**Kick-off memo: large coolant distribution unit**

Data-centre operators are filling halls with liquid-cooled servers and want one machine for many racks. We will build a floor-standing liquid-to-liquid coolant distribution unit. It pumps coolant round the racks and passes the heat to facility water; the liquids never mix. Plan on 200 a year.

**Duty**
- 3 MW at a 10 K rise in 25% propylene glycol, with 2 bar left for the site's pipes and racks.
- One failed pump must not reduce this. Two people with a trolley must be able to change a pump or a filter while cooling continues.
- Both loops: 10 bar working, 15 bar test. Facility water: up to 5,000 l/min.
- Filter to 25 micron, as the cold plates require. Coolant supply stays above the room's dew point.
- The coolant loop holds up to 2,000 l and swings between 20 and 50 °C.
- Leaks are caught and reported.

**Site**
- Within 3,600 wide, 1,800 deep and 2,500 mm high, everything included. Dry mass up to 4,500 kg, lifted by crane.
- Units stand end to end in a corridor at up to 30 °C, so access is from front and rear only. No lift-off panel over 30 kg.
- Four pipes from above: facility water on NPS 6 plain ends (168.3 mm), coolant on 6 inch sanitary clamps (152.4 mm tube). Each connection takes a 500 N side push during fitting.
- Two 400 V three-phase feeds; either carries the unit alone, at up to 70 kW. Electrics to IEC 60204-1.

**Cost:** €120,000 factory cost.

**Our means:** machining, sheet and structural fabrication, stainless welding, coating, panel building and pressure testing in house. Regular suppliers cover castings, forgings, extrusions, plastics and rubber moulding, springs, and the process and electrical catalogues.

The designer's answer:

**What 3 MW asks of the pumps**

The flow comes first. 3,000 kW / (3.9 kJ/kgK × 1.02 kg/l × 10 K) = 75 l/s, or about 4,500 l/min. Two full-duty pumps, one of them spare, would mean 200% installed capacity and roughly twice the machine to drag out at each change. Three half-duty pumps need 150%. I take three at 2,625 l/min and 4.6 bar, each with a 30 kW motor, so two give 5,250 l/min. Their hydraulic power is 0.0875 m³/s × 460 kPa = 40 kW, and I allow 55 kW from the supply.

The connections are 6 inch, so I carry 152.4 × 2.8 mm tube right through. Its 146.8 mm bore gives 5.2 m/s at full flow, which is fast and costs pressure. The catalogue flow coefficients give 0.53 bar in the exchangers, 0.16 in the strainer, 0.07 each in filter and check valve, and about 0.1 in the hand valves: 0.9 bar in all. I estimate 2.5 bar left at the stubs after tube, elbows and tees.

At 10 bar the tube's hoop stress is 1 × 152.4 / (2 × 2.8) = 27 MPa. Schedule 40 pipe would weigh 28 kg/m against 10.5, so the mass limit favours the thin tube. Standard weld fittings and clamp ferrules also serve the cost aim.

**Exchangers across the depth**

Two brazed plate exchangers of 1,750 kW each carry the heat. Gasketed ones could be opened for cleaning, but they put a long rubber seal round every plate. Brazed blocks must be kept clean instead, so each loop's inlet gets a 0.5 mm strainer with a blow-down cock.

One block with its headers takes 1,017 mm from header axis to header axis. Two in line would need over 2,030 mm, beyond the 1,800 limit, so they stand side by side at 550 mm pitch. The facility-water headers lie at the front and the coolant headers at the rear. The pumps stand to the right.

One butterfly valve of 112 mm bore controls the facility water. At 5,000 l/min it drops about 0.48 bar, as much as the exchangers, so it has real authority over the flow. A dew-point probe sets the lower limit of supply temperature. If the valve's actuator loses its supply, the valve opens: the racks stay cooled, but with nothing else to throttle the water, condensation would become possible. The full-bore valve above it therefore has an actuator too, on its own fuse, to throttle instead; how finely it can do so has to be tested. Both actuators point to the rear, one above the other: the valves' middles are 152 mm apart, and an actuator is 120 mm tall. The upper one has a handwheel, to shut the line for service.

**Getting a pump out of a running unit**

Each pump has its own suction valve, check valve, discharge valve, filter and outlet valve. The middle valve lets me isolate pump or filter separately. Either way that train is out, so a filter change uses up the spare.

Clamp ferrules at the pump would need two faces at right angles to meet their pipes squarely at once. I use slip couplings on plain spigots. Slackened, each sleeve slides back 46 mm and clears the spigot's end by 3.5 mm.

The pump sits on a 9.53 mm stainless sled on four track rollers. In place, four lock screws draw it down 0.2 mm onto steel pads, so the running pump is clamped to the base and not free on its rollers. The sled's forks are open, and the screws stay in the base. A plunger stops the sled after 170 mm, while all four rollers still hold it; I estimate that it would tip at 195. Someone leaning on its front could use up those 25 mm, so the guide's folded lips reach over its rear to hold it down, which has to be load-tested. The trolley goes under before the plunger is lifted.

The filters lie above the pumps, and their elements come out forwards. Pressure on a lid is π/4 × 277² × 1 MPa = 60 kN, or 7.5 kN on each of eight M12 fasteners. Two of these are studs, on which the lid hangs while the bolts are out.

**A cabinet that closes round the machinery**

A single welded cage would leave only the gaps between its bars for bringing in 585 kg exchangers and long headers. I weld a base and a top frame separately and screw folded posts between them, so the exchangers are lowered onto an open base and the pumps are rolled in from the front.

The long rails are 76.2 × 50.8 × 6.35 mm tube. Spread evenly, 3,950 kg puts 6.1 N/mm on each. Lifted at its two bosses, 2,140 mm apart, the rail sees 2.6 kNm and about 100 MPa. With the bosses 2,640 mm apart it would be about 195 MPa, too near yield. The base therefore has just these four, and none further out from which someone could hang the unit. Solid bearers take blind M10 threads under the machinery.

With no side access, the end panels are screwed from inside on the bench. At the front, hinged doors throughout would each cover a neighbouring bay when swung right back. Only the bay with the touchscreen gets one, because of its cable; the others have lift-off panels with six quarter-turn latches. The heaviest lift-off face weighs 840 × 1,845 × 1.9 mm × 7.85 g/cm³ = 23 kg, and about 27 kg with flanges and latches.

Drive and motor losses are about 5 kW. At a 15 K rise that needs 5,000 / (1.2 × 1,005 × 15) = 0.28 m³/s, about 1,000 m³/h. Air enters through slots low in two rear panels and leaves through roof fans, two working and one spare.

**Making 200 a year**

Panel widths vary and quantities are in the hundreds, so press tools would not pay. Posts, panels and box are laser-cut and folded from DC01 steel, then powder-coated; the roof sheets stay flat. Frames are sawn S235 sections, drilled in jigs and welded. Pipework and filter housings are 316 stainless; the pans and the pump slides that stand in them are 304. Tubes are sawn, drilled and TIG-welded with purge; rings, bosses and adapters are turned. The short facility stubs are rolled and seam-welded. The make-up tank is rotationally moulded HDPE, with round corners and even walls, because the mould is cheap. The pipe collars are die-cut EPDM.

Pumps, exchangers, valves, couplings, fittings, latches, hinges and electrical devices are bought. Two 50 l expansion tanks suit the loop: 1.5% of 2,000 l is 30 l, which takes the gas from 2.5 to 3.6 bar absolute.

Assembly starts with the coated base and drip pans. Exchangers, supports and the pumps with their guides follow, then valves, filters and spools, with the slip couplings tightened last. After the pressure test come the electrics, end walls, mullions and top frame, and finally panels, door and roof.

**Check against the brief**

- Heat and flow: 3.5 MW and 5,250 l/min by rating; to be tested.
- 2 bar for the site: 2.5 estimated; to be tested.
- One pump lost: two of three carry the duty by rating; to be tested with the flow.
- Liquids never mix: only the exchangers' brazed plates part them; to be tested by pressing each loop with the other open.
- Pump and filter change: to be tested. The middle sled passes the mullion's lip with only 2 mm to spare, and side play in its guide can take 1 mm of that. The frame's own tolerance can take the rest, so the lip must be cut back at the sled's height.
- 10 bar working, 15 bar test: tube stress is low; to be tested on every unit, with the 12 bar relief valves out and their ports plugged. The wing-nut clamp on the front coolant stub has no stated rating, and must give way to a bolted one unless its maker confirms 15 bar.
- Facility water at 5,000 l/min: to be tested.
- 25 micron: met by the bought elements.
- Dew point: to be tested. If the control valve's actuator loses its supply, it is not assured until the upper valve's throttling has been tested too.
- 2,000 l loop: met by the working above.
- Leaks: missed. Pans with leak ropes lie under the pipework, and are to be tested, but a sideways jet could miss them. Spray guards round the clamps, couplings and filter lids must turn it down into the pans, and will slow a pump or filter change a little. Under the valve levers they have only 7 mm, and the pumps' couplings must still slide back 46 mm, so their shape has to be worked out and their fit tried.
- Size: met, about 3,207 × 1,629 × 2,250 mm with screw heads, door locks and drains.
- Mass: 3,950 kg, estimated; to be weighed. The crane lift needs a proof test, and before it a rail sum with the exchangers and pumps where they stand, the hoist's jerk and slanting slings.
- Front and rear access: met for pumps, filters and electrics. The roof fans are screwed down from above, so changing one needs steps.
- Corridor at 30 °C: about 45 °C inside, against drives rated for 50; to be tested. The closed control box gets hotter still, and its rise has to be set against its devices' ratings.
- Panels: met, about 27 kg. The right roof sheet with its fans weighs about 36 kg, but it is screwed down and not lifted off for service.
- Connections: met, both standard ends.
- 500 N side push: to be tested. A beam in the top frame anchors the facility stubs; the coolant stubs only hang from their pipe runs and are the weaker pair. What their M10 hanger screws and runs can hold has to be worked out first, and a beam added for them too if it falls short.
- Power: 55 kW estimated, from either feed through a transfer switch; to be tested.
- IEC 60204-1: to be tested.
- €120,000: not costed; a priced parts list is due before release. Catalogue pipe fittings, coated mild steel and folding without press tools serve it.

The exchangers have no valves of their own, so a leaking one stops the whole unit. That saves room and joints, but it stays open: the buyer has yet to be asked whether such a stop is bearable. If not, each exchanger needs its own valves.

The model that follows doesn't have the spray guards. Its release waits for them, for the changes, sums and answer still open above, and for the load test of the guide's lips.

design.py (build123d, millimetres) builds the pieces and their assembly, and ends with product, the parts list, where each made piece names the folder of its shop programs. Its other words: bodies: what moves as one, the first standing still; joins: how the copies of a body hold; joints: a tree, each at 0 in the pose drawn; stops: copies that meet at the end of a range; cables: drawn only; order: each copy with the way it comes from, and how far; show: about six seconds of the product at work; yearly: how many are made in a year; spec: the ratings, loads, sizes and flows of such a product; tools: tool points with their payload. Part 1 of 3:

FILE: design.py
"""Liquid-to-liquid coolant distribution unit, 3.5 MW: three pump trains and two plate exchangers in a steel cabinet."""
from collections import defaultdict
from itertools import accumulate
from math import radians, sin, tan

from build123d import *


# Cabinet
WIDTH, DEPTH, HEIGHT = 3200, 1600, 2000
SHEET, PLATE, HEAVY, SLAB = 1.9, 3.04, 6.35, 9.53
RELIEF = 2.5  # a flange ends so many thicknesses short of a corner
RAIL, SQUARE, FLAT, WALL, CORNER = 76.2, 50.8, 38.1, 6.35, 8  # sides, wall and corner of the box sections
RAIL_SET = PLATE + SQUARE / 2  # the posts lap over the rails
RAIL_END = 2 * PLATE + 1
SPAN = DEPTH - 2 * (PLATE + SQUARE)
POST, MULLION = 90, 60
SEAT, LIP, FOAM, SQUEEZE = 26, 25, 6, 2  # rebate that the panels sit in
NARROW, DOOR, WIDE = 564, 866, 846
BAYS = (NARROW, NARROW, DOOR, WIDE)
BAY_LEFT = list(accumulate((bay + MULLION for bay in BAYS[:-1]), initial=POST))
BAY_X = [left + bay / 2 for left, bay in zip(BAY_LEFT, BAYS)]
MULLION_X = [left - MULLION / 2 for left in BAY_LEFT[1:]]
END_BAY = (DEPTH - MULLION) / 2 - POST
GAP, RETURN, LIP_HOLE, REAR_HOLE = 3, 18, 14, 16
OPENING = HEIGHT - 2 * RAIL
HOOK, LIP_SHORT, RETURN_SHORT, PANEL_OFF = 42, 30, 90, 1300  # a lift-off panel hooks over the ends of the lips
CROSS_X = (966, 1893, 2515)  # cross members and roof bows
POST_SCREWS = ((38, 18), (68, 18), (28, 54), (68, 54))  # along the wall, and from floor or roof
SIDE_SCREWS = ((72, 18), (72, 54))
MULLION_SCREWS = (29, 54)
BRACKET_HOLES = ((29, 9), (41.5, 5.5), (54, 9))  # height, diameter
ANCHOR_HOLES, LIFT_HOLES = ((118, 10), (154, 10), (190, 10)), ((530, 17),)  # for anchor brackets and lifting eyes: place, diameter
LIFT_BOSS, LIFT_SEAT, LIFT_THREAD, LIFT_PILOT = (31.75, 50), 32, 28, 36  # a boss behind each lifting hole, its seat, and the depths of its M16
LATCH_IN, LATCH_Z = 64, [HEIGHT / 2 + i * 750 for i in (-1, 0, 1)]
LEVER_X, LEVER_Z = 320, [HEIGHT / 2 + i * 600 for i in (-1, 1)]
LEVER_PIVOT, LEVER_SCREWS, PAWL_SCREWS = (22, 4), ((-22, -15), (-22, 15)), (-5, 5)
LIP_Z = (LEVER_Z[0], HEIGHT / 2, LEVER_Z[1])  # screws of the end panels
HINGE_X, LEAF, HINGE_HOLE, DOOR_SWING = BAY_LEFT[2] + GAP / 2, 5, (16, 17), 175
SCREEN, PICTURE, SCREEN_BODY, SCREEN_Z, SCREEN_SLOT = (412, 268), (344, 194), (396, 252, 45), 1430, (12, 8, 5)
SCREEN_CLAMPS = [Rot(0, turn, 0) * Pos(x, 20, SCREEN_BODY[1] / 2) for turn in (0, 180) for x in (-130, 130)]
CLAMP_SCREW = (5, 30)  # its height over the screen's body, and its length
DOOR_STUD = Vector(BAY_LEFT[2] + 80, SHEET, 1400)  # for the earth lead
CLINCH = {5: (6.4, 8.7, 2), 6: (8.7, 11, 4)}  # thread: hole, body, height of a clinch nut
VENT, VENT_Z = (200, 5), (-700, -450)  # air inlet in the rear panels
FAN, FAN_BORE, FAN_FLANGE, FAN_CIRCLE, FLAP = (225, 80), 200, 6, 240, (3, 40)  # under the roof, with a flap on top
FANS = ((2200, DEPTH / 2), (2800, DEPTH / 2), (2200, DEPTH / 2 + 300))  # one is spare
FAN_HOLES = [place.position for place in PolarLocations(FAN_CIRCLE / 2, 4, 45)]
ROOF_EDGES = (PLATE, CROSS_X[0], CROSS_X[1], WIDTH - PLATE)
ROOF_LAP = 20

# Pipework: 6 inch sanitary tube, weld fittings and clamp ferrules
TUBE, TUBE_WALL = 152.4, 2.8
R_OUT, R_IN = TUBE / 2, TUBE / 2 - TUBE_WALL
TEE, BEND, FERRULE, RIM_R, RIM, CONE = 143, 229, 22, 83.5, 5.6, tan(radians(20))
GASKET, JOINT, GROOVE_R = 2, 1.6, 84.5  # free, squeezed, and out to the clamp's groove
PORT = TEE + FERRULE + JOINT  # from a header's axis to the face of what it feeds
VALVE, CHECK, STRAINER, CAP, LIP_END = 150, 200, 370, 20, 6
ADAPTER, ADAPTER_LAND = 45, 20
SLEEVE, SLEEVE_LIFT, SLIP_GAP, SLIP_TUBE = 90, 46, 5, 60  # slip couplings, and the gap between the pipe ends
SHOULDER = (SLEEVE - SLIP_GAP) / 2 + SLEEVE_LIFT  # plain end of a valve, onto which a pump's coupling is pushed back
CONTROL_BORE, CHECK_TAP, STRAINER_LEG = 112, (100, 120), 300
R_HALF, G_THREE_QUARTER, R_PITCH = 20.96, 26.44, 1.814  # pipe threads Rp 1/2, ISO 7, and G 3/4, ISO 228
BOSS, BOSS_D, BOSS_SPIGOT, BOSS_THREAD, BOSS_BORE, BOSS_HOLE = 32, 31.75, 4, 18, 18.65, 25
STUB, STUB_WALL = 168.3, 3.42  # NPS 6, plain end
PRIMARY_X, PRIMARY_Y, PRIMARY_TOP = 225, (DEPTH / 2 - 475, DEPTH / 2 + 475), 2250
SECONDARY_X, SECONDARY_Y, SECONDARY_TOP = 3025, (DEPTH / 2 - 374, DEPTH / 2 + 374), 2230
ROOF_HOLE, COLLAR, COLLAR_GRIP = 180, (220, 3), 3

# Layout inside
FLOOR = RAIL + SHEET
PAN_X, PAN_Y, PAN_RIM, PAN_CORNER = ((60, 1603), (1607, WIDTH - 60)), 80, 20, 4.8
PAN_DRAINS, DRAIN_PIPE = [Vector(x, 1460, RAIL) for x in (1150, 2100)], 140  # they lead out through the rear base rail
HX_SIZE, HX_PORTS, HX_PITCH, HX_NOZZLE, HX_FOOT = (537, 1232), (300, 995), 550, 60, (250, 30)
LOW = FLOOR + RAIL + R_OUT
HIGH = LOW + HX_PORTS[1]
RUN_Z = 1740
FRONT_Y = PRIMARY_Y[0]
REAR_Y = SECONDARY_Y[1] + (TEE + BEND * tan(radians(22.5))) * sin(radians(45))
HX_Y, HX_LONG = (FRONT_Y + REAR_Y) / 2, REAR_Y - FRONT_Y - 2 * (PORT + HX_NOZZLE)
HX_X = [PRIMARY_X + BEND + TEE + HX_PORTS[0] / 2 + i * HX_PITCH for i in range(2)]
PUMP_X = (2475 - 4 * TEE, 2475, 2865)
SUCTION, DISCHARGE, PUMP_FOOT = 160, 280, 200
PUMP_SCREWS = [(x, y) for x in (-85, 85) for y in (0, -540)]
PUMP_Y = REAR_Y - PORT - VALVE - JOINT - SUCTION
PUMP_DRAIN = (0, 105, -146)
PAD, PAD_TOP, PAD_GAP, CATCH, CATCH_LONG = 28.575, 22, 0.2, 19.05, 40  # the sled rolls in clear of its pads, and is drawn down onto them
ROLLER, ROLLER_Y = 22, (280, 820)
ROLLER_STUD, ROLLER_THREAD, ROLLER_SPACER = 23, 12, 10  # cam follower KR22; the spacer takes up its stud's plain length
SLED_W, SLED_PLAY, SLED_FRONT, TRAY_Y, KEEPER_Y = 270, 1, 32, (258, 1185), (410, 1060)
EAR_X, TAIL_X, GUIDE_X, PLUNGER_X, OUT_STOP, STROKE, SLACK = 162, 85, 40, 95, 170, 12, 2 * 360
BOW, HANDLE_Y = (120, 55), SLED_FRONT + 13
HANDLE_X = (-BOW[0] / 2, BOW[0] / 2)
MOTOR_INLET = Vector(0, -400, 240)
SLED_Z = FLOOR + PLATE + PAD + PAD_GAP
PUMP_Z = SLED_Z + SLAB + PUMP_FOOT
SHELL, SHELL_WALL, SHELL_LONG = 273.05, 6.35, 660  # NPS 10 schedule 20
HEAD, FLANGE, FLANGE_HUB, FLANGE_D, LID, LID_CIRCLE, LID_STUD = 30, 40, 16, 340, 25, 305, 100
LID_RING, LID_GLAND = (266, 5.33), (277, 4.2)  # O-ring bore and cord; diameter and depth of its recess
NOZZLE_TIP, NOZZLE_AT, NOZZLE_HOLE, LID_DRAIN = 105, SUCTION - FERRULE - HEAD, TUBE + 0.4, 115
O_RING, O_GROOVE, O_RING_AT = 3.53, (3, 4.8), -14  # the ring's cord, and its groove's depth and width
LEAD_IN, END_FLOAT, RIM_PLAY = (3.5, 7), 2, 1.2  # for the element's spigot; between element and lid; between its rims and the shell
END_TUBE = 70
STAND_OFF = R_OUT + SQUARE / 2
BEARER_Y = (FRONT_Y - STAND_OFF, HX_Y - HX_LONG / 2 - HX_FOOT[1], HX_Y + HX_LONG / 2 + HX_FOOT[1], REAR_Y - STAND_OFF)
LOCKS = [(s * x, y) for x, y in ((EAR_X, BEARER_Y[0]), (TAIL_X, BEARER_Y[2])) for s in (-1, 1)]
GUIDE_SCREWS = [(s * GUIDE_X, y) for y in BEARER_Y[:2] for s in (-1, 1)]
PLUNGER_Y = BEARER_Y[0] + CATCH_LONG / 2 + 5 + OUT_STOP
STAND_TOP, STAND_SCREW, U_ROD, ON_TEE, SLOT = 1340, 48, 10, 117, 23
STANDS = [(HX_X[0] + HX_PORTS[0] / 2 - ON_TEE, LOW), (1200, LOW), (PUMP_X[0] - TEE - END_TUBE / 2, PUMP_Z), (PUMP_X[2] + TEE + END_TUBE / 2, PUMP_Z)]
FRONT_STANDS = (HX_X[0] - HX_PORTS[0] / 2 - ON_TEE, HX_X[1] - HX_PORTS[0] / 2 + ON_TEE)
VESSEL, VESSEL_LONG, VESSEL_X, VESSEL_Z = 279.4, 940, 1345, (570, 900)  # two expansion tanks lie on the front stands
VESSEL_Y = BEARER_Y[0] + (SQUARE + VESSEL) / 2
HOSE_PORT, RELIEF_AT, RELIEF_PORT, RELIEF_HOSE, BLOW_OFF_Z = 30, 120, 50, (25, 3, 80), (300, 420)  # the relief hoses leave through a rear mullion
PORTAL_X, PORTAL_Y, PORTAL_TOP, PORTAL_FOOT = (1680, 3100), 360, 1800, 15.88
BEAM_Z = HIGH - SHELL / 2 - SQUARE / 2
HANGER_BOSS = R_OUT + 28
SUPPLY_RISER = Vector(HX_X[0] + HX_PORTS[0] / 2 - TEE - BEND, REAR_Y)
SUPPLY_WAY = (Vector(SECONDARY_X, SECONDARY_Y[0]) - SUPPLY_RISER).normalized()
HANGERS = [(x, SUPPLY_RISER.Y + (x - SUPPLY_RISER.X) * SUPPLY_WAY.Y / SUPPLY_WAY.X, SUPPLY_WAY) for x in CROSS_X[1:]]
HANGERS += [(CROSS_X[2], SECONDARY_Y[1], Vector(1, 0))]
TANK, TANK_WALL, TANK_ROUND, TANK_NECK, NECK_AT, TANK_MOUTH, PROBE_X = (200, 340, 440), 4, 25, (70, 25), -100, 50, -19
SHELF_Z, SHELF_SCREWS = 150, (640, 830)
SHELF_X, FILL_Z, FILL_SCREW, HOSE, HOSE_BEND = PORTAL_X[0] - SQUARE / 2, 740, (60, 45), 12, 65
FOOT_SCREWS = [(x + s * HX_FOOT[0], y) for x in HX_X for s in (-1, 1) for y in BEARER_Y[1:3]]
FOOT_SCREWS += [(x + s * STAND_SCREW, BEARER_Y[3]) for x, _ in STANDS for s in (-1, 1)] + [(x, y) for x in PORTAL_X for y in BEARER_Y[:2]]
FOOT_SCREWS += [(x + s * STAND_SCREW, BEARER_Y[0]) for x in FRONT_STANDS for s in (-1, 1)]
FLOOR_THREAD, FLOOR_PILOT, WASHER = 22, 27, 2  # depths of the blind M10 holes in the bearers; plain and wedge-lock washers
BED_SCREWS = [(PRIMARY_X, y) for y in BEARER_Y[1:3]]
FLOOR_SCREWS = FOOT_SCREWS + BED_SCREWS + [(x + a, y) for x in PUMP_X for a, y in LOCKS + GUIDE_SCREWS]

# Electrics
BOARD_X, BOARD_Z, BOARD_TALL, BOARD_Y = (1375, 3126), 1650, 500, PORTAL_Y - SQUARE / 2 - HEAVY
LEG_SCREWS, LEG_EARTH = (-205, 0), -350  # from the mounting plate's middle
BOX, BOX_X, COVER_LAP, BOX_CORNER, BOX_SEAL = (770, 150, 476), 1770, 25, 15.875, (4, 2.8)  # the seal free and squeezed
COVER_SCREWS = [(i * (BOX[0] - BOX_CORNER) / 2, k * (BOX[2] - BOX_CORNER) / 2) for i in (-1, 1) for k in (-1, 1)]
COVER_THREAD, COVER_PILOT = 14, 18
BOX_SCREWS = [(x, z) for x in (-340, 340) for z in (-200, 200)]
DIN_SCREWS, DIN_Z, EARTH_SCREW, SWITCH_X, FEED_X = [i * 177.5 for i in range(-2, 3)], (105, -115), (-300, 0), 55, (-260, -90)
RAIL_UNITS = {"Transfer switch": (340, 75, 145, 0, [sum(FEED_X) / 2]), "Main switch": (105, 110, 120, 0, [SWITCH_X]), "Breaker": (81, 80, 90, 0, [155, 238, 321]),
              "Control breaker": (36, 78, 85, 1, [-270, -230]), "Power supply": (65, 130, 124, 1, [-165, -90]), "Fuse module": (70, 110, 100, 1, [-10]),
              "Controller": (160, 90, 100, 1, [130]), "Earth terminal": (30, 60, 70, 1, [260])}  # wide, deep, tall, rail, places
FEED_BREAKER, FEED_SEAT = (81, 80, 90), 30  # one in each feed, on the base of the transfer switch
GLAND_Y, DRIVE_GLANDS, SIGNAL_GLAND, GLAND, LARGE_GLAND, DEW_PROBE = -70, (-50, 0, 50), -150, 32, 50, 20
CABLE_DROPS = (2190, 2670, 3065)  # between the filter lids, and right of the last
DRIVE, DRIVE_X, DRIVE_HOLE = (240, 250, 400), (2400, 2670, 2940), (90, 218)
ISOLATOR = Vector(0, -DRIVE[1], -110)

X, Y, Z = Vector(1, 0, 0), Vector(0, 1, 0), Vector(0, 0, 1)
UP, DOWN = (Align.CENTER, Align.CENTER, Align.MIN), (Align.CENTER, Align.CENTER, Align.MAX)
ROWS = ("First", "Second", "Third", "Fourth")
TUBES = {}  # name: length, bosses; filled as the pipes are laid


def facing(at, way, side=None):
    """A place with its z along way and its x along side."""
    return Plane(at, x_dir=side, z_dir=way).location


def both(values, length):
    """Places measured from each end of a length."""
    return [(x, *rest) for a, *rest in values for x in (a, length - a)]


def strip(t, *points):
    """Section of a sheet along its centre line, bent at an inside radius of one thickness."""
    with BuildSketch() as section:
        with BuildLine():
            FilletPolyline(points, radius=1.5 * t)
        trace(line_width=t)
    return section.sketch


def mirrored(*half):
    return [(-x, y) for x, y in half] + list(half[::-1])


def turned(*profile):
    with BuildPart() as p:
        with BuildSketch(Plane.XZ):
            Polygon(*profile, align=None)
        revolve(axis=Axis.Z)
    return p.part


def ring(outer, inner, length):
    return turned((inner / 2, 0), (outer / 2, 0), (outer / 2, length), (inner / 2, length))


def drilled(body, holes, depth):
    """The body with holes: (mouth, way in, diameter)."""
    with BuildPart() as p:
        add(body)
        add([Solid.make_cylinder(d / 2, depth + 1, Plane(Vector(at) - way, z_dir=way)) for at, way, d in holes], mode=Mode.SUBTRACT)
    return p.part


def box_section(plane, size, start, end):
    with BuildPart() as p:
        with BuildSketch(plane.offset(start)):
            RectangleRounded(*size, CORNER)
            RectangleRounded(size[0] - 2 * WALL, size[1] - 2 * WALL, CORNER - WALL, mode=Mode.SUBTRACT)
        extrude(amount=end - start)
    return p.part


def tray(t, width, depth, height, back=0, corner=None):
    """A sheet on y = 0 with four flanges toward +y; the upright ones may turn back inward."""
    x, y, z, corner = (width - t) / 2, t / 2, (height - t) / 2, corner or RELIEF * t
    side = [(width / 2 - back, depth - y), (x, depth - y)] if back else [(x, depth)]
    with BuildPart() as p:
        with BuildSketch():
            add(strip(t, *mirrored(*side, (x, y))))
        extrude(amount=height / 2 - corner, both=True)
        with BuildSketch(Plane.ZY):
            add(strip(t, *mirrored((z, depth), (z, y))))
        extrude(amount=width / 2 - corner, both=True)
    return p.part


# ---- Frame

def roof_screws(sheet):
    left, right = ROOF_EDGES[sheet:sheet + 2]
    edges = (RAIL_SET if sheet == 0 else left + ROOF_LAP, WIDTH - RAIL_SET if sheet == 2 else right - ROOF_LAP)
    return [(x, y) for x in (left + 100, (left + right) / 2, right - 100) for y in (RAIL_SET, DEPTH - RAIL_SET)] + [(x, DEPTH / 2) for x in edges]


def make_long_rail(top, rear):
    holes = [(x, z, 6) for x, z in both(POST_SCREWS, WIDTH)] + [(x, z, 6) for x in MULLION_X for z in MULLION_SCREWS]
    holes += [(x, z, d) for x in CROSS_X for z, d in BRACKET_HOLES]
    holes += [] if top else [(x, RAIL / 2, d) for x, d in both(ANCHOR_HOLES + LIFT_HOLES, WIDTH)]
    inward, up = (-1 if rear else 1), (-1 if top else 1)
    holes = [((x, -inward * SQUARE / 2, up * (z - RAIL / 2)), Y * inward, d) for x, z, d in holes]
    holes += [((x, 0, RAIL / 2), -Z, 6) for i in range(3) for x, y in roof_screws(i) if top and y == RAIL_SET]
    holes += [] if top else [((x, inward * SQUARE / 2, 0), Y * -inward, LIFT_SEAT) for x, _ in both(LIFT_HOLES, WIDTH)]
    rail = drilled(box_section(Plane.YZ, (SQUARE, RAIL), RAIL_END, WIDTH - RAIL_END), holes, WALL)
    return drilled(rail, [((at.X, -SQUARE / 2, 0), Y, 22) for at in PAN_DRAINS], SQUARE) if rear and not top else rail


def make_lift_boss():  # for an M16 swivel lifting eye; it bears on the rail's outer wall, and is welded into the inner one
    with BuildPart() as p:
        Cylinder(LIFT_BOSS[0] / 2, LIFT_BOSS[1], align=DOWN)
        CounterBoreHole(7, 8, LIFT_THREAD, LIFT_PILOT)
    return p.part


def make_end_rail(top):
    holes = [(x, z, 6) for x, z in both(SIDE_SCREWS, DEPTH)] + [(DEPTH / 2, z, 6) for z in MULLION_SCREWS]
    holes += [] if top else [(x, RAIL / 2, d) for x, d in both(ANCHOR_HOLES, DEPTH)]
    holes = [((x - DEPTH / 2, -SQUARE / 2, (-1 if top else 1) * (z - RAIL / 2)), Y, d) for x, z, d in holes]
    holes += [((0, 0, RAIL / 2), -Z, 6)] if top else []
    return drilled(box_section(Plane.YZ, (SQUARE, RAIL), -SPAN / 2, SPAN / 2), holes, WALL)


def make_cross_member():
    return drilled(box_section(Plane.ZX, (FLAT, RAIL), -SPAN / 2, SPAN / 2), [((0, 0, -FLAT / 2), Z, 5.5)], WALL)


def floor_holes(row):
    return [(x, 0, FLAT / 2) for x, y in FLOOR_SCREWS if y == BEARER_Y[row]]


def make_bearer(row):  # solid bar
    with BuildPart() as p:
        with Locations(X * WIDTH / 2):
            Box(WIDTH - 2 * (PLATE + SQUARE), SQUARE, FLAT)
        with Locations(floor_holes(row)):
            CounterBoreHole(4.25, 5, FLOOR_THREAD, FLOOR_PILOT)
    return p.part


def make_roof_bow():  # the hangers' screws go in through its top
    places = [(0, y - DEPTH / 2, FLAT / 2) for _, y, _ in HANGERS]
    bow = drilled(box_section(Plane.ZX, (FLAT, RAIL), -SPAN / 2, SPAN / 2), [(at, -Z, 11) for at in places], FLAT)
    return drilled(bow, [(at, -Z, 20) for at in places] + [((x, 0, FLAT / 2), -Z, 6) for x in (-ROOF_LAP, ROOF_LAP)], WALL)


def make_stub_beam():  # anchors the primary stubs in the top frame
    holes = [((-SQUARE / 2, y - DEPTH / 2 + s * (STUB + U_ROD) / 2, 0), X, 11) for y in PRIMARY_Y for s in (-1, 1)]
    return drilled(box_section(Plane.ZX, (SQUARE, SQUARE), -SPAN / 2, SPAN / 2), holes, SQUARE)


def from_ends(z):
    return z - HEIGHT / 2, HEIGHT / 2 - z


def make_corner_post():
    h, neck, rebate = PLATE / 2, POST - RELIEF * PLATE, SEAT + PLATE - RELIEF * PLATE
    wing = [(POST + LIP, SEAT + h), (POST - h, SEAT + h), (POST - h, h)]
    with BuildPart() as p:
        with BuildSketch():
            add(strip(PLATE, *wing, (h, h), *[(y, x) for x, y in wing[::-1]]))
        extrude(amount=OPENING / 2, both=True)
        with Locations([(rebate + POST, rebate + POST, z) for z in from_ends(RAIL)]):  # the lips end short
            Box(2 * POST, 2 * POST, 2 * LIP_SHORT, mode=Mode.SUBTRACT)
        with BuildSketch():  # bend reliefs
            add(strip(PLATE, (neck, h), (h, h), (h, neck)))
        extrude(amount=HEIGHT / 2, both=True)
        with BuildSketch(Plane.XY.offset(-HEIGHT / 2), Plane.XY.offset(OPENING / 2 + PLATE)):  # tongues
            add(strip(PLATE, (POST, h), (h, h), (h, POST)))
        extrude(amount=RAIL - PLATE)
    holes = [((x, 0, z), Y, 7) for x, a in POST_SCREWS for z in from_ends(a)] + [((0, y, z), X, 7) for y, a in SIDE_SCREWS for z in from_ends(a)]
    for z in LIP_Z:
        holes += [((SEAT, POST + LIP_HOLE, z - HEIGHT / 2), X, 5.5), ((POST + REAR_HOLE, SEAT, z - HEIGHT / 2), Y, CLINCH[6][0])]
    return drilled(p.part, holes, PLATE)


def hinge_holes():
    return [((MULLION + GAP) / 2 - HINGE_HOLE[0], z - HEIGHT / 2 + s * HINGE_HOLE[1]) for s in (-1, 1) for z in LATCH_Z]

def make_mullion(kind="plain"):
    h, x = PLATE / 2, MULLION / 2
    with BuildPart() as p:
        with BuildSketch():
            add(strip(PLATE, *mirrored((x + LIP, SEAT + h), (x - h, SEAT + h), (x - h, h))))
        extrude(amount=OPENING / 2, both=True)
        with Locations([(0, SEAT + PLATE, z) for z in from_ends(RAIL)]):  # the lips end short
            Box(2 * MULLION, 2 * RELIEF * PLATE, 2 * LIP_SHORT, mode=Mode.SUBTRACT)
        with Locations((0, h, 0)):  # bend reliefs
            Box(MULLION - 2 * RELIEF * PLATE, PLATE, HEIGHT)
        with Locations([(0, h, z) for z in from_ends((RAIL - PLATE) / 2)]):  # tongues
            Box(MULLION, PLATE, RAIL - PLATE)
    holes = [((0, 0, z), Y, 7) for a in MULLION_SCREWS for z in from_ends(a)]
    hole, d = (LIP_HOLE, 5.5) if kind == "end" else (REAR_HOLE, CLINCH[6][0])
    holes += [((s * (x + hole), SEAT, z - HEIGHT / 2), Y, d) for s in (-1, 1) for z in LIP_Z]
    if kind == "hinge":
        holes += [((a, 0, z), Y, CLINCH[5][0]) for a, z in hinge_holes()]
    if kind == "drain":
        holes += [((0, 0, z - HEIGHT / 2), Y, 27) for z in BLOW_OFF_Z]
    return drilled(p.part, holes, PLATE)


def make_roof(sheet):
    left, right = ROOF_EDGES[sheet:sheet + 2]
    with BuildPart() as p:
        with BuildSketch():
            with Locations(((left + right) / 2, DEPTH / 2)):
                RectangleRounded(right - left - 1, DEPTH - 2 * PLATE, 3)
            with Locations(roof_screws(sheet)):
                Circle(3.5, mode=Mode.SUBTRACT)
            if sheet == 1:
                with Locations([(BOX_X + x, BOARD_Y + GLAND_Y) for x in FEED_X]):
                    Circle(25, mode=Mode.SUBTRACT)
            else:
                with Locations([(SECONDARY_X, y) for y in SECONDARY_Y] if sheet else [(PRIMARY_X, y) for y in PRIMARY_Y]):
                    Circle(ROOF_HOLE / 2, mode=Mode.SUBTRACT)
            if sheet == 2:
                with Locations(*FANS):
                    Circle(FAN_BORE / 2, mode=Mode.SUBTRACT)
                    with Locations(FAN_HOLES):
                        Circle(2.25, mode=Mode.SUBTRACT)
        extrude(amount=SHEET)
    return p.part


def make_collar(pipe):
    return ring(COLLAR[0], round(pipe - COLLAR_GRIP), COLLAR[1])


def make_drip_pan(side):
    left, right = PAN_X[side]
    pan = Rot(90, 0, 0) * tray(SHEET, right - left, PAN_RIM, DEPTH - 2 * PAN_Y)
    holes = [(x, y, 11) for x, y in FLOOR_SCREWS if left < x < right] + [(PAN_DRAINS[side].X, PAN_DRAINS[side].Y, 18)]
    return drilled(pan, [((x - (left + right) / 2, y - DEPTH / 2, 0), Z, d) for x, y, d in holes], SHEET)


def make_pan_corner():  # welded into the bend relief
    with BuildPart() as p:
        Box(PAN_CORNER, PAN_CORNER, PAN_RIM, align=UP)
    return p.part


def make_pan_strip():  # caps the joint between the pans
    inner = (PAN_X[1][0] - PAN_X[0][1]) / 2 + SHEET
    with BuildPart() as p:
        with BuildSketch(Plane.XZ):
            Polygon(*mirrored((inner, 0), (inner, -8), (inner + 2, -8), (inner + 2, 2)), align=None)
        extrude(amount=DEPTH / 2 - PAN_Y - 2 * PAN_CORNER, both=True)
    return p.part


def make_pan_drain():
    with BuildPart() as p:
        Cylinder(15, RAIL / 2 + 15, align=DOWN)
        with Locations(facing(Z * -RAIL / 2, Y)):
            Cylinder(14, 30, align=UP)
            Cylinder(8, 30, align=UP, mode=Mode.SUBTRACT)
        Cylinder(9, RAIL / 2 + 9, align=DOWN, mode=Mode.SUBTRACT)
    return drilled(p.part, [((0, 30, -RAIL / 2), -Y, R_HALF)], 14)


# ---- Panels and door, each built about the middle of its opening

def latch_places(bay):
    return [(s * (bay / 2 - LATCH_IN), z - HEIGHT / 2) for s in (-1, 1) for z in LATCH_Z]


def make_panel(bay, vented=False):
    """Stands on the base rail. Its top flange slopes down behind the lips, so that unlatched it stays until it is lifted out."""
    h, half, depth, corner = SHEET / 2, bay / 2 - GAP, SEAT - FOAM + SQUEEZE, RELIEF * SHEET
    foot, top = -OPENING / 2, OPENING / 2 - GAP
    apex = top - 2 * SHEET + 1.5 * SHEET / tan(radians(22.5))
    with BuildPart() as p:
        with BuildSketch(Plane.XY.offset(foot + corner)):
            add(strip(SHEET, *mirrored((half - RETURN, depth - h), (half - h, depth - h), (half - h, h))))
        extrude(amount=top - foot - 2 * corner)
        with BuildSketch(Plane.YZ):  # the sides clear the top rail on the way out, and their returns the hook
            low, web = top - RETURN_SHORT, depth - corner
            Polygon((corner, top), (web, top - web + corner), (web, low), (depth, low), (depth, top), align=None)
        extrude(amount=half, both=True, mode=Mode.SUBTRACT)
        with BuildSketch(Plane.ZY):
            add(strip(SHEET, (foot + h, depth), (foot + h, h), (apex, h), (apex - HOOK, h + HOOK)))
        extrude(amount=half - corner, both=True)
        with BuildSketch(Plane.XZ):
            with Locations(latch_places(bay)):  # quarter-turn cut-out, 22.5 with flats of 20.2
                Circle(11.25)
                Rectangle(30, 20.2, mode=Mode.INTERSECT)
            if vented:
                with Locations([(0, z) for z in VENT_Z]), GridLocations(VENT[0] + 20, 2.5 * VENT[1], 3, 16):
                    Rectangle(*VENT)
        extrude(amount=-SHEET, mode=Mode.SUBTRACT)
    return p.part


def make_end_panel():
    holes = [((s * (END_BAY / 2 - LIP_HOLE), SEAT, z - HEIGHT / 2), -Y, 3.7) for s in (-1, 1) for z in LIP_Z]
    return drilled(Pos(Z * -GAP / 2) * tray(SHEET, END_BAY - 2 * GAP, SEAT, OPENING - GAP, RETURN), holes, SHEET)


def make_rear_panel():  # lies on the lips, with its flanges outward
    holes = [((s * (NARROW / 2 - REAR_HOLE), 0, z - HEIGHT / 2), Y, 7) for s in (-1, 1) for z in LIP_Z]
    return drilled(tray(SHEET, NARROW - 2 * GAP, SEAT, OPENING - 2 * GAP), holes, SHEET)


def make_door():
    with BuildPart() as p:
        add(tray(SHEET, DOOR - 2 * GAP, SEAT - FOAM + SQUEEZE, OPENING - 2 * GAP, RETURN))
        with BuildSketch(Plane.XZ):
            with Locations((0, SCREEN_Z - HEIGHT / 2)):
                RectangleRounded(SCREEN_BODY[0] + 1, SCREEN_BODY[1] + 1, 1)
            with Locations([(LEVER_X, z - HEIGHT / 2) for z in LEVER_Z]):
                with Locations((LEVER_PIVOT[0], 0)):
                    RectangleRounded(33, 29, 1)
                with Locations(LEVER_SCREWS):
                    Circle(2.25)
            with Locations([(HINGE_X + HINGE_HOLE[0] - BAY_X[2], z - HEIGHT / 2) for z in LATCH_Z]), GridLocations(0, 2 * HINGE_HOLE[1], 1, 2):
                Circle(CLINCH[5][0] / 2)
        extrude(amount=-SHEET, mode=Mode.SUBTRACT)
    return p.part


def make_foam_strip():  # keeps the latches tight, and is no seal
    with BuildPart() as p:
        Box(LIP - 6, FOAM, OPENING - 2 * RETURN_SHORT)
    return p.part


def make_latch_body():  # goes in from behind, and its bezel is the nut
    with BuildPart() as p:
        add(turned((8, -24), (14, -24), (14, -SHEET), (11, -SHEET), (11, 4.5), (8, 4.5)))
        with Locations([(0, y, -SHEET) for y in (-12, 12)]):
            Box(20, 4, 10, align=UP, mode=Mode.SUBTRACT)
    return p.part


def make_latch_cam():
    back = -SEAT - PLATE
    with BuildPart() as p:
        add(turned((0, back), (9, back), (9, -24.05), (7.95, -24.05), (7.95, 4.55), (9.9, 4.55), (9.9, 7), (8, 9), (0, 9)))
        with BuildSketch(Plane.XY.offset(back - 3)) as cam:
            SlotCenterPoint((20, 0), (47, 0), 22)
        extrude(amount=-2)
        extrude(cam.sketch, amount=3, taper=66)  # the ramp draws the panel in against the foam
        with Locations((0, 0, 6)):  # key slot
            Box(2.5, 20, 3, align=UP, mode=Mode.SUBTRACT)
    return p.part


def make_latch_bezel():
    return turned((11, 0), (15.5, 0), (15.5, 2.5), (12.5, 5), (11, 5))


def make_lever_housing():
    with BuildPart() as p:
        with BuildSketch(Plane.XZ):
            RectangleRounded(80, 40, 4)
        extrude(amount=8)
        chamfer(p.faces().sort_by(Axis.Y)[0].edges(), 2)
        with Locations((LEVER_PIVOT[0], 6, 0)):
            Box(32, 12, 28)
        with Locations((1, -5, 0)):
            Box(70, 6, 22, mode=Mode.SUBTRACT)
        with Locations((LEVER_PIVOT[0] - 1, 5, 0)):
            Box(30, 14, 22, mode=Mode.SUBTRACT)
        with Locations((LEVER_PIVOT[0], 6, 0)):
            Box(32, 12, 22, mode=Mode.SUBTRACT)
        with Locations(LEVER_PIVOT):
            Cylinder(2, 28)
    return drilled(p.part, [((x, 0, z), -Y, 4) for x, z in LEVER_SCREWS], 6)


def make_lever():
    x, back = LEVER_PIVOT[0], SEAT + PLATE
    with BuildPart() as p:
        with BuildSketch():
            Polygon((-32, -9), (x + 4, -9), (x + 6, -2), (x + 6, back), (x - 6, back), (x - 6, -2), (-32, -2), align=None)
            with Locations(LEVER_PIVOT):
                Circle(2.05, mode=Mode.SUBTRACT)
        extrude(amount=10.9, both=True)
    return drilled(drilled(p.part, [((x, back, z), -Y, 4) for z in PAWL_SCREWS], 9), [((-18, -9, 0), Y, 17)], 5)


def make_lock_barrel():
    with BuildPart() as p:
        Cylinder(8.5, 7, align=UP)
        with Locations((0, 0, 4)):
            Box(2, 9, 3, align=UP, mode=Mode.SUBTRACT)
    return p.part


def make_pawl():
    reach = DOOR / 2 - LEVER_X - LEVER_PIVOT[0] - LIP / 2
    with BuildPart() as p:
        with BuildSketch():
            with Locations((reach / 2 - 4, 0)):
                RectangleRounded(reach + 8, 24, 4)
            with Locations([(0, y) for y in PAWL_SCREWS]):
                Circle(2.25, mode=Mode.SUBTRACT)
        extrude(amount=HEAVY)
    return p.part


def make_hinge_leaf(side):
    """side -1 stays on the mullion, with the pin; +1 swings. The pin is the z axis."""
    with BuildPart() as p:
        with BuildSketch(Plane.XZ):
            with Locations((side * 15.6, 0)):
                RectangleRounded(20.8, 55, 3)
        extrude(amount=-LEAF)
        with Locations([(0, 0, 0)] if side > 0 else [(0, 0, -18.5), (0, 0, 18.5)]):
            tall = 18.9 if side > 0 else 18
            Cylinder(LEAF, tall)
            with Locations((side * 4, LEAF / 2, 0)):
                Box(8, LEAF, tall)
        Cylinder(2.5 + 0.05 * (side > 0), 55, mode=Mode.SUBTRACT if side > 0 else Mode.ADD)
        with Locations([facing((side * HINGE_HOLE[0], 0, s * HINGE_HOLE[1]), -Y) for s in (-1, 1)]):
            CounterSinkHole(2.75, 5.6, counter_sink_angle=90)
    return p.part


def make_screen():
    with BuildPart() as p:
        with BuildSketch(Plane.XZ):
            RectangleRounded(*SCREEN, 7)
        extrude(amount=6)
        with Locations((0, -6, 0)):
            Box(PICTURE[0], 6, PICTURE[1], mode=Mode.SUBTRACT)
        with BuildSketch(Plane.XZ):
            RectangleRounded(*SCREEN_BODY[:2], 2)
        extrude(amount=-SCREEN_BODY[2])
        with Locations(SCREEN_CLAMPS):
            Box(*SCREEN_SLOT, align=DOWN, mode=Mode.SUBTRACT)
    return p.part


def make_display():
    with BuildPart() as p:
        with Locations((0, -4, 0)):
            Box(PICTURE[0], 2, PICTURE[1])
    return p.part


def make_screen_clamp():  # hooks into a slot of the screen, and its screw bears on the door
    wide, deep, sunk = SCREEN_SLOT
    with BuildPart() as p:
        with Locations(Z * -sunk):
            Box(wide, deep, sunk + 11, align=UP)
        with Locations(facing(Z * CLAMP_SCREW[0], Y)):
            Hole(2)
    return p.part


# ---- Pipework

def make_tube(name):
    length, bosses = TUBES[name]
    tube = ring(TUBE, 2 * R_IN, length)
    return drilled(tube, [((s * R_OUT, 0, z), X * -s, BOSS_HOLE) for z, s in bosses], 8) if bosses else tube


def make_primary_stub():
    return ring(STUB, STUB - 2 * STUB_WALL, STUB_LONG)


def make_stub_adapter():
    outer, inner, land = STUB / 2, STUB / 2 - STUB_WALL, ADAPTER - ADAPTER_LAND
    return turned((R_IN, 0), (R_OUT, 0), (R_OUT, LIP_END), (outer, land), (outer, ADAPTER), (inner, ADAPTER), (inner, land), (R_IN, LIP_END))


def make_end_cap():
    return turned((R_IN, 0), (R_OUT, 0), (R_OUT, CAP), (R_HALF / 2, CAP), (R_HALF / 2, LIP_END), (R_IN, LIP_END))


def make_boss():
    spigot, root = BOSS_HOLE / 2 - 0.1, BOSS - BOSS_THREAD
    return turned((BOSS_BORE / 2, -BOSS_SPIGOT), (spigot, -BOSS_SPIGOT), (spigot, 0), (BOSS_D / 2, 0), (BOSS_D / 2, BOSS),
                  (R_HALF / 2, BOSS), (R_HALF / 2, root), (BOSS_BORE / 2, root))


def make_ferrule():
    return turned((R_IN, 0), (R_OUT, 0), (R_OUT, FERRULE - RIM - (RIM_R - R_OUT) * CONE), (RIM_R, FERRULE - RIM), (RIM_R, FERRULE), (R_IN, FERRULE))


def make_gasket():
    return Pos(Z * -GASKET / 2) * ring(2 * GROOVE_R, 2 * R_IN, GASKET)


def make_coupling():
    end, lip = SLEEVE / 2, R_OUT + 2
    with BuildPart() as p:
        add(turned(*[(r, z) for z, r in mirrored((end, 88), (end, lip), (end - 5, lip), (end - 5, 82))]))
        with Locations((98, 0, 0)):  # lock bars with their two bolts
            Box(26, 60, SLEEVE - 10)
    return p.part


def make_coupling_liner():
    end = SLEEVE / 2 - 5
    return turned(*[(r, z) for z, r in mirrored((end, 82), (end, R_OUT + 2), (end - 8, R_OUT - 1))])


def clamp_ended(length, plain=False):
    """The waterway of a bought unit, with a ferrule at each end, or with one end plain."""
    with BuildPart() as p:
        add(ring(TUBE, 2 * R_IN, length))
        with Locations([facing(Z * (length - FERRULE), Z), facing(Z * FERRULE, -Z)][:2 - plain]):
            add(make_ferrule())
    return p.part


def make_tee():
    with BuildPart() as p:
        for radius, mode in ((R_OUT, Mode.ADD), (R_IN, Mode.SUBTRACT)):
            Cylinder(radius, 2 * TEE, align=UP, mode=mode)
            with Locations(facing(Z * TEE, X, Z)):
                Cylinder(radius - 0.01, TEE, align=UP, mode=mode)
    return p.part


def make_elbow(angle):
    with BuildPart() as p:
        with BuildSketch():
            Circle(R_OUT)
            Circle(R_IN, mode=Mode.SUBTRACT)
        revolve(axis=Axis(X * BEND, Y), revolution_arc=angle)
    return p.part


def clamp_ring():
    """Its V groove rides on the cones of two ferrules."""
    half = [(78, 11), (78, JOINT / 2 + RIM + (RIM_R - 78) * CONE), (GROOVE_R, JOINT / 2 + RIM - (GROOVE_R - RIM_R) * CONE)]
    return turned((89, 11), *half, *[(r, -z) for r, z in half[::-1]], (89, -11))


def make_wing_clamp(side):
    # One hinged clamp as two halves, +1 with the swing bolt and wing nut
    with BuildPart() as p:
        add(clamp_ring())
        with Locations((96, 0, 0)):  # hinge
            Cylinder(10, 22)
        with Locations((-102, 0, 0)):  # lugs
            Box(30, 26, 18)
        split(bisect_by=Plane.ZX, keep=Keep.TOP if side > 0 else Keep.BOTTOM)
        if side > 0:
            with Locations((-108, 24, 0)):
                Box(12, 24, 12)
                with Locations((0, 14, 0)):
                    Box(34, 14, 5, rotation=(0, 30, 0))
    return p.part


def make_clamp_half():  # of a high-pressure clamp, with the head of one bolt and the nut of the other
    with BuildPart() as p:
        add(clamp_ring())
        with Locations((-99, 0, 0), (99, 0, 0)):
            Box(24, 36, 22)
        split(bisect_by=Plane.ZX, keep=Keep.TOP)
        with Locations([facing((s * 102, 18, 0), Y, Z) for s in (-1, 1)]):
            add(hexagon(16, 8))
    return p.part


def valve_body(neck, plain=False, bore=2 * R_IN):
    middle = SHOULDER + 20 if plain else VALVE / 2
    with BuildPart() as p:
        add(clamp_ended(VALVE, plain))
        with Locations(Z * (middle - 20)):
            add(ring(190, bore, 40))
        with Locations(facing((80, 0, middle), X)):
            Cylinder(19, neck - 80, align=UP)
        with Locations(facing((0, 0, middle), X)):
            Cylinder(10, neck, align=UP, mode=Mode.SUBTRACT)
    return p.part


def valve_disc(stem, bore=2 * R_IN):
    with BuildPart() as p:
        with Locations(Z * VALVE / 2):
            Sphere(bore / 2 - 0.1)
            Box(TUBE, 12, TUBE, mode=Mode.INTERSECT)
        with Locations(facing((bore / 2 - 13, 0, VALVE / 2), X)):
            Cylinder(9.95, stem - bore / 2 + 13, align=UP)
    return p.part


def make_valve_body(plain=False):
    with BuildPart() as p:
        add(valve_body(118, plain))
        with Locations(facing((112, 0, SHOULDER + 20 if plain else VALVE / 2), X, Z)):  # notch plate with two stops
            add(ring(100, 20, 6))
            with Locations((40, -16, 0), (-16, 40, 0)):
                Cylinder(4, 16, align=UP)
    return p.part


def make_valve_disc():
    with BuildPart() as p:
        add(valve_disc(120))
        with BuildSketch(Plane((118.05, 0, VALVE / 2), Z, X)):
            SlotCenterPoint((80, 0), (160, 0), 24)
        extrude(amount=12)
    return p.part


def make_control_valve(bore=CONTROL_BORE):
    with BuildPart() as p:
        add(valve_body(140, bore=bore))
        with Locations((220, 0, VALVE / 2)):  # actuator
            Box(160, 150, 120)
        fillet(p.edges().filter_by(Axis.X).group_by(SortBy.LENGTH)[-1], 25)
    return p.part


def ported(body, ports, depth):
    """A bought unit with Rp 1/2 ports: (mouth, way in)."""
    return drilled(drilled(body, [(at, way, R_HALF) for at, way in ports], 14), [(at, way, 12) for at, way in ports], depth)


def check_ports():
    return [(Vector(s * CHECK_TAP[0], 0, CHECK_TAP[1]), X * -s) for s in (1, -1)]


def make_check_valve():  # tapped under its disc, for the pump's vent and pressure sensor
    with BuildPart() as p:
        add(clamp_ended(CHECK, plain=True))
        add(turned((R_OUT, SHOULDER), (95, SHOULDER), (95, CHECK - 50), (R_OUT, CHECK - 30)))
        with Locations([facing(at, way) for at, way in check_ports()]):
            Cylinder(16, 15, align=UP)
    return ported(p.part, check_ports(), 35)


def strainer_port():
    way = (X + Z).normalized()
    return [(Z * 130 + way * STRAINER_LEG, -way)]


def make_strainer():
    with BuildPart() as p:
        add(clamp_ended(STRAINER))
        with Locations([facing(at, way, Y) for at, way in strainer_port()]):
            Cylinder(70, STRAINER_LEG, align=UP)
            Cylinder(85, 20, align=UP)
            with Locations(Z * 20):
                Cylinder(66, STRAINER_LEG - 20, align=UP, mode=Mode.SUBTRACT)
        Cylinder(R_IN, STRAINER, align=UP, mode=Mode.SUBTRACT)
    return ported(p.part, strainer_port(), 21)


def fitting(*body, bore=0, probe=None):
    """A unit on an R 1/2 nipple, which points to -z and has a bore, or a probe (diameter, length) that stands in the flow."""
    d, end = (bore, body[-1][1] - 4) if bore else (probe[0], -probe[1])
    inside = [(0, end), (d / 2, end), (d / 2, -12)]
    with BuildPart() as p:
        add(turned((R_HALF / 2, -12), (R_HALF / 2, 2), *body, (0, body[-1][1]), *inside))
        with BuildSketch(Plane.XY.offset(2)):
            RegularPolygon(13.5, 6, major_radius=False)
            Circle(8, mode=Mode.SUBTRACT)
        extrude(amount=10)
    return p.part


def make_drain_cock():
    with BuildPart() as p:
        add(fitting((12, 2), (12, 36), (8, 36), (8, 48), bore=10))
        with Locations((16, 0, 24)):
            Box(12, 30, 8)
    return p.part


def make_low_drain():  # its spout points to the aisle
    with BuildPart() as p:
        add(fitting((12, 2), (12, 36), bore=10))
        with Locations(facing(Z * 24, X)):
            with Locations(Z * 10):
                Cylinder(8, 30, align=UP)
            with Locations(Z * -16):
                Box(8, 30, 12)
    return p.part


def make_hose_fitting(*ways):
    with BuildPart() as p:
        add(fitting((12, 2), (12, HOSE_PORT + 12), bore=10))
        with Locations([facing(Z * HOSE_PORT, way) for way in ways]):
            Cylinder(10, 35, align=UP)
            Cylinder(HOSE / 2 - 1.5, 35, align=UP, mode=Mode.SUBTRACT)
    return drilled(p.part, [(Z * HOSE_PORT + way * 35, -way, HOSE) for way in ways], 15)


def make_relief_valve():  # shut
    with BuildPart() as p:
        add(fitting((12, 2), (12, 14), (18, 14), (18, 75), (10, 90), bore=14))
        with Locations(facing((10, 0, RELIEF_PORT), X)):
            Cylinder(16, 35, align=UP)
    return drilled(p.part, [((45, 0, RELIEF_PORT), -X, RELIEF_HOSE[0])], 20)


def make_drain_union():  # ISO 228 G 3/4
    bore = RELIEF_HOSE[0] / 2 - RELIEF_HOSE[1]
    with BuildPart() as p:
        add(turned((bore, -18), (G_THREE_QUARTER / 2, -18), (G_THREE_QUARTER / 2, 0), (16, 0), (16, 35),
                   (RELIEF_HOSE[0] / 2, 35), (RELIEF_HOSE[0] / 2, 15), (bore, 15)))
        add(hexagon(34, 8, 30))
    return p.part


def make_expansion_tank():
    with BuildPart() as p:
        with Locations(Z * -10):
            Cylinder(VESSEL / 2, VESSEL_LONG - 10, align=DOWN)
        fillet(p.edges().filter_by(GeomType.CIRCLE), 60)
        Cylinder(16, 10, align=DOWN)
    return ported(p.part, [((0, 0, 0), -Z)], 40)

def make_exchanger():
    wide, tall = HX_SIZE
    foot = FLOOR - (LOW + HIGH) / 2
    with BuildPart() as p:
        with BuildSketch(Plane.XZ):
            RectangleRounded(wide, tall, 60)
        extrude(amount=HX_LONG / 2, both=True)
        for s in (-1, 1):  # primary side to the front, secondary to the rear
            with Locations((0, s * HX_LONG / 2, foot)):
                Box(wide, 100, SLAB, align=UP)
                Box(wide - 120, 12, 50, align=UP)
            with Locations([facing((s * HX_PORTS[0] / 2, s * (HX_LONG / 2 + HX_NOZZLE - FERRULE), z * HX_PORTS[1] / 2), Y * s) for z in (-1, 1)]):
                add(make_ferrule())
                Cylinder(R_OUT, HX_NOZZLE, align=DOWN)
                Cylinder(R_IN, HX_LONG, align=DOWN, mode=Mode.SUBTRACT)
            with Locations((s * HX_PORTS[0] / 2, 0, 0)):
                Box(140, HX_LONG - 120, HX_PORTS[1], mode=Mode.SUBTRACT)
        with BuildSketch(Plane.XY.offset(foot)), Locations([(x * HX_FOOT[0], y - HX_Y) for x in (-1, 1) for y in BEARER_Y[1:3]]):
            SlotOverall(SLOT, 11, rotation=90)
        extrude(amount=SLAB, mode=Mode.SUBTRACT)
    return p.part


def make_pump():
    with BuildPart() as p:
        with Locations(facing((0, 0, 0), -Y, X)):
            Cylinder(180, 190)
            fillet(p.edges().filter_by(GeomType.CIRCLE), 30)
            add(turned((0, 90), (115, 90), (115, 190), (170, 190), (170, 210), (150, 210), (150, 640), (168, 640), (168, 730), (140, 760), (0, 760)))
        with Locations(MOTOR_INLET - Z * 5):  # terminal box and plug inlet
            Box(170, 170, 100, align=DOWN)
            Cylinder(35, 50, align=UP)
        with Locations(MOTOR_INLET):
            Cylinder(30, 45, align=UP, mode=Mode.SUBTRACT)
        with Locations(facing(PUMP_DRAIN, -Y)):
            Cylinder(16, 25, align=UP)
        with Locations([(0, y, -PUMP_FOOT) for _, y in PUMP_SCREWS[:2]]):
            Box(210, 110, 90, align=UP)
        for way, port in ((Y, SUCTION), (Z, DISCHARGE)):  # plain spigots with a shoulder
            end = port + JOINT - SLIP_GAP
            with Locations(facing((0, 0, 0), way)):
                add(turned((0, 0), (R_OUT, 0), (R_OUT, end - 6), (R_OUT - 1.5, end), (0, end)))
                Cylinder(85, end - (SLEEVE - SLIP_GAP) / 2, align=UP)
        add([Solid.make_cylinder(R_IN, DISCHARGE, Plane((0, 0, 0), z_dir=way)) for way in (Y, Z)], mode=Mode.SUBTRACT)
        Cylinder(160, 160, rotation=(90, 0, 0), mode=Mode.SUBTRACT)
    return ported(drilled(p.part, [((x, y, -PUMP_FOOT), Z, 10) for x, y in PUMP_SCREWS], 22), [(PUMP_DRAIN, -Y)], 26)


def make_motor_plug():
    return turned((0, 0), (29.9, 0), (29.9, 45), (42, 45), (42, 70), (35, 75), (35, 130), (16, 150), (0, 150))


# ---- Filters

def make_filter_shell():
    with BuildPart() as p:
        add(ring(SHELL, SHELL - 2 * SHELL_WALL, SHELL_LONG))
        with Locations(facing(Z * NOZZLE_AT, X, Z)):
            Cylinder(NOZZLE_HOLE / 2, SHELL, align=UP, mode=Mode.SUBTRACT)
    return p.part


def make_filter_nozzle():  # coped flush with the shell's bore
    with BuildPart() as p:
        add(make_tube("Filter nozzle"))
        with Locations(facing(Z * (TUBES["Filter nozzle"][0] + NOZZLE_TIP), X, Z)):
            Cylinder(SHELL / 2 - SHELL_WALL, SHELL, mode=Mode.SUBTRACT)
    return p.part


def make_filter_head():
    outer, inner, seat = SHELL / 2, SHELL / 2 - SHELL_WALL, HEAD - LIP_END
    return turned((R_IN, 0), (R_OUT, 0), (R_OUT, LIP_END), (outer, LIP_END), (outer, HEAD), (inner, HEAD), (inner, seat),
                  (R_IN + LEAD_IN[0], seat), (R_IN, seat - LEAD_IN[1]))


def make_filter_flange():
    outer, inner, gland, seat = SHELL / 2, SHELL / 2 - SHELL_WALL, LID_GLAND[0] / 2, FLANGE - LID_GLAND[1]
    with BuildPart() as p:
        add(turned((inner, 0), (outer, 0), (outer, FLANGE_HUB), (FLANGE_D / 2, FLANGE_HUB), (FLANGE_D / 2, FLANGE), (gland, FLANGE), (gland, seat), (inner, seat)))
        with Locations(Z * FLANGE), PolarLocations(LID_CIRCLE / 2, 8, 22.5):
            Hole(6)
    return p.part


def make_filter_lid():
    with BuildPart() as p:
        Cylinder(FLANGE_D / 2, LID, align=UP)
        with PolarLocations(LID_CIRCLE / 2, 8, 22.5):
            Hole(6.75)
        with PolarLocations(LID_DRAIN, 2):
            Hole(R_HALF / 2)
    return p.part


def make_lid_ring():
    with BuildPart() as p:
        Torus(sum(LID_RING) / 2, LID_RING[1] / 2)
    return p.part


def make_bow():
    left, right = HANDLE_X
    with BuildPart() as p:
        with BuildLine() as path:
            FilletPolyline((left, 0, 0), (left, 0, BOW[1] - 7), (right, 0, BOW[1] - 7), (right, 0, 0), radius=20)
        with BuildSketch(), Locations((left, 0)):
            Circle(7)
        sweep(path=path.wire())
    return p.part


def make_filter_element():  # its cage, without the mesh
    """Two rims carry it in the shell and lead its spigot home. It is solid over the inlet, which turns the jet aside."""
    spigot, rim, end = R_IN - 0.2, SHELL / 2 - SHELL_WALL - RIM_PLAY, LIP_END + SHELL_LONG + FLANGE - END_FLOAT - BOW[1]
    solid = LIP_END + NOZZLE_AT + R_OUT
    with BuildPart() as p:
        add(turned((66, -22), (spigot - 2, -22), (spigot, -19), (spigot, 0), (98, 0), (98, end), (0, end), (0, end - 8), (92, end - 8), (92, 8), (66, 8)))
        with Locations(Z * 0, Z * (end - 14)):
            add(turned((95, 0), (rim - 3, 0), (rim, 6), (rim, 8), (rim - 3, 14), (95, 14)))
        with PolarLocations(113, 6):  # air and the last of the coolant pass the rims
            Hole(10)
        with Locations(Z * (O_RING_AT - O_GROOVE[1] / 2)):
            add(ring(TUBE, 2 * (R_IN - O_GROOVE[0]), O_GROOVE[1]), mode=Mode.SUBTRACT)
        with Locations(Z * solid), PolarLocations(95, 6):
            Box(50, 80, end - solid - 20, align=UP, mode=Mode.SUBTRACT)
        with Locations(Z * end):
            add(make_bow())
    return p.part


def make_element_ring():
    with BuildPart() as p:
        with Locations(Z * O_RING_AT):
            Torus(R_IN - O_GROOVE[0] / 2, O_RING / 2)
    return p.part


# ---- Supports and pump slides

def make_stand():
    held = [(z, TUBE) for z in (LOW, PUMP_Z, HIGH)] + [(z, VESSEL) for z in VESSEL_Z]
    holes = [((0, -SQUARE / 2, z + s * (pipe + U_ROD) / 2), Y, 11) for z, pipe in held for s in (-1, 1)]
    return drilled(box_section(Plane.XY, (SQUARE, SQUARE), FLOOR + SLAB, STAND_TOP), holes, SQUARE)


def make_foot(holes, thickness):
    with BuildPart() as p:
        with BuildSketch():
            with Locations((0, sum(holes) / 2)):
                RectangleRounded(70, holes[1] - holes[0] + 40, 6)
            with Locations([(0, y) for y in holes]):
                SlotOverall(SLOT, 11.5, mode=Mode.SUBTRACT)
        extrude(amount=thickness)
    return p.part


def make_portal_leg():
    holes = [((0, -SQUARE / 2, BOARD_Z + z), Y, 6) for z in (*LEG_SCREWS, LEG_EARTH)] + [((-SQUARE / 2, 0, z), X, 6) for z in SHELF_SCREWS]
    return drilled(box_section(Plane.XY, (SQUARE, SQUARE), FLOOR + PORTAL_FOOT, PORTAL_TOP), holes, WALL)


def make_portal_beam():
    holes = [((x + s * (SHELL + U_ROD) / 2, 0, SQUARE / 2), -Z, 11) for x in PUMP_X for s in (-1, 1)]
    return drilled(box_section(Plane.YZ, (SQUARE, SQUARE), PORTAL_X[0] + SQUARE / 2, PORTAL_X[1] - SQUARE / 2), holes, SQUARE)


def make_pipe_bed():
    holes = [((x - PRIMARY_X, y, RAIL / 2), -Z, 11) for x, y in BED_SCREWS]
    body = drilled(box_section(Plane.ZX, (RAIL, SQUARE), BEARER_Y[1] - 35, BEARER_Y[2] + 35), holes, RAIL)
    return drilled(body, [(at, way, 25) for at, way, _ in holes], WALL)


def u_reach(pipe):
    return pipe / 2 + SQUARE + 16


def make_u_bolt(pipe):
    r = (pipe + U_ROD) / 2
    with BuildPart() as p:
        with BuildSketch(Plane.XY):
            with Locations((r, 0)):
                Circle(U_ROD / 2)
        revolve(axis=Axis((0, 0, 0), -Y), revolution_arc=180)
        with Locations((-r, 0, 0), (r, 0, 0)):
            Cylinder(U_ROD / 2, u_reach(pipe), align=DOWN)
    return p.part


def make_hanger(top):  # the halves of a pipe clamp, without their two screws
    with BuildPart() as p:
        with BuildSketch(Plane.XZ):
            Circle(R_OUT + 3)
            Rectangle(TUBE + 56, 6)
            Circle(R_OUT, mode=Mode.SUBTRACT)
        extrude(amount=15, both=True)
        split(bisect_by=Plane.XY, keep=Keep.TOP if top else Keep.BOTTOM)
        if top:
            with Locations(Z * HANGER_BOSS):
                Cylinder(9, HANGER_BOSS - R_OUT - 1, align=DOWN)
                Hole(5, 22)
    return p.part


def roller_places():
    return [facing((s * (SLED_W / 2 + SLED_PLAY), y, SLED_Z - ROLLER / 2), X * -s) for s in (-1, 1) for y in ROLLER_Y]
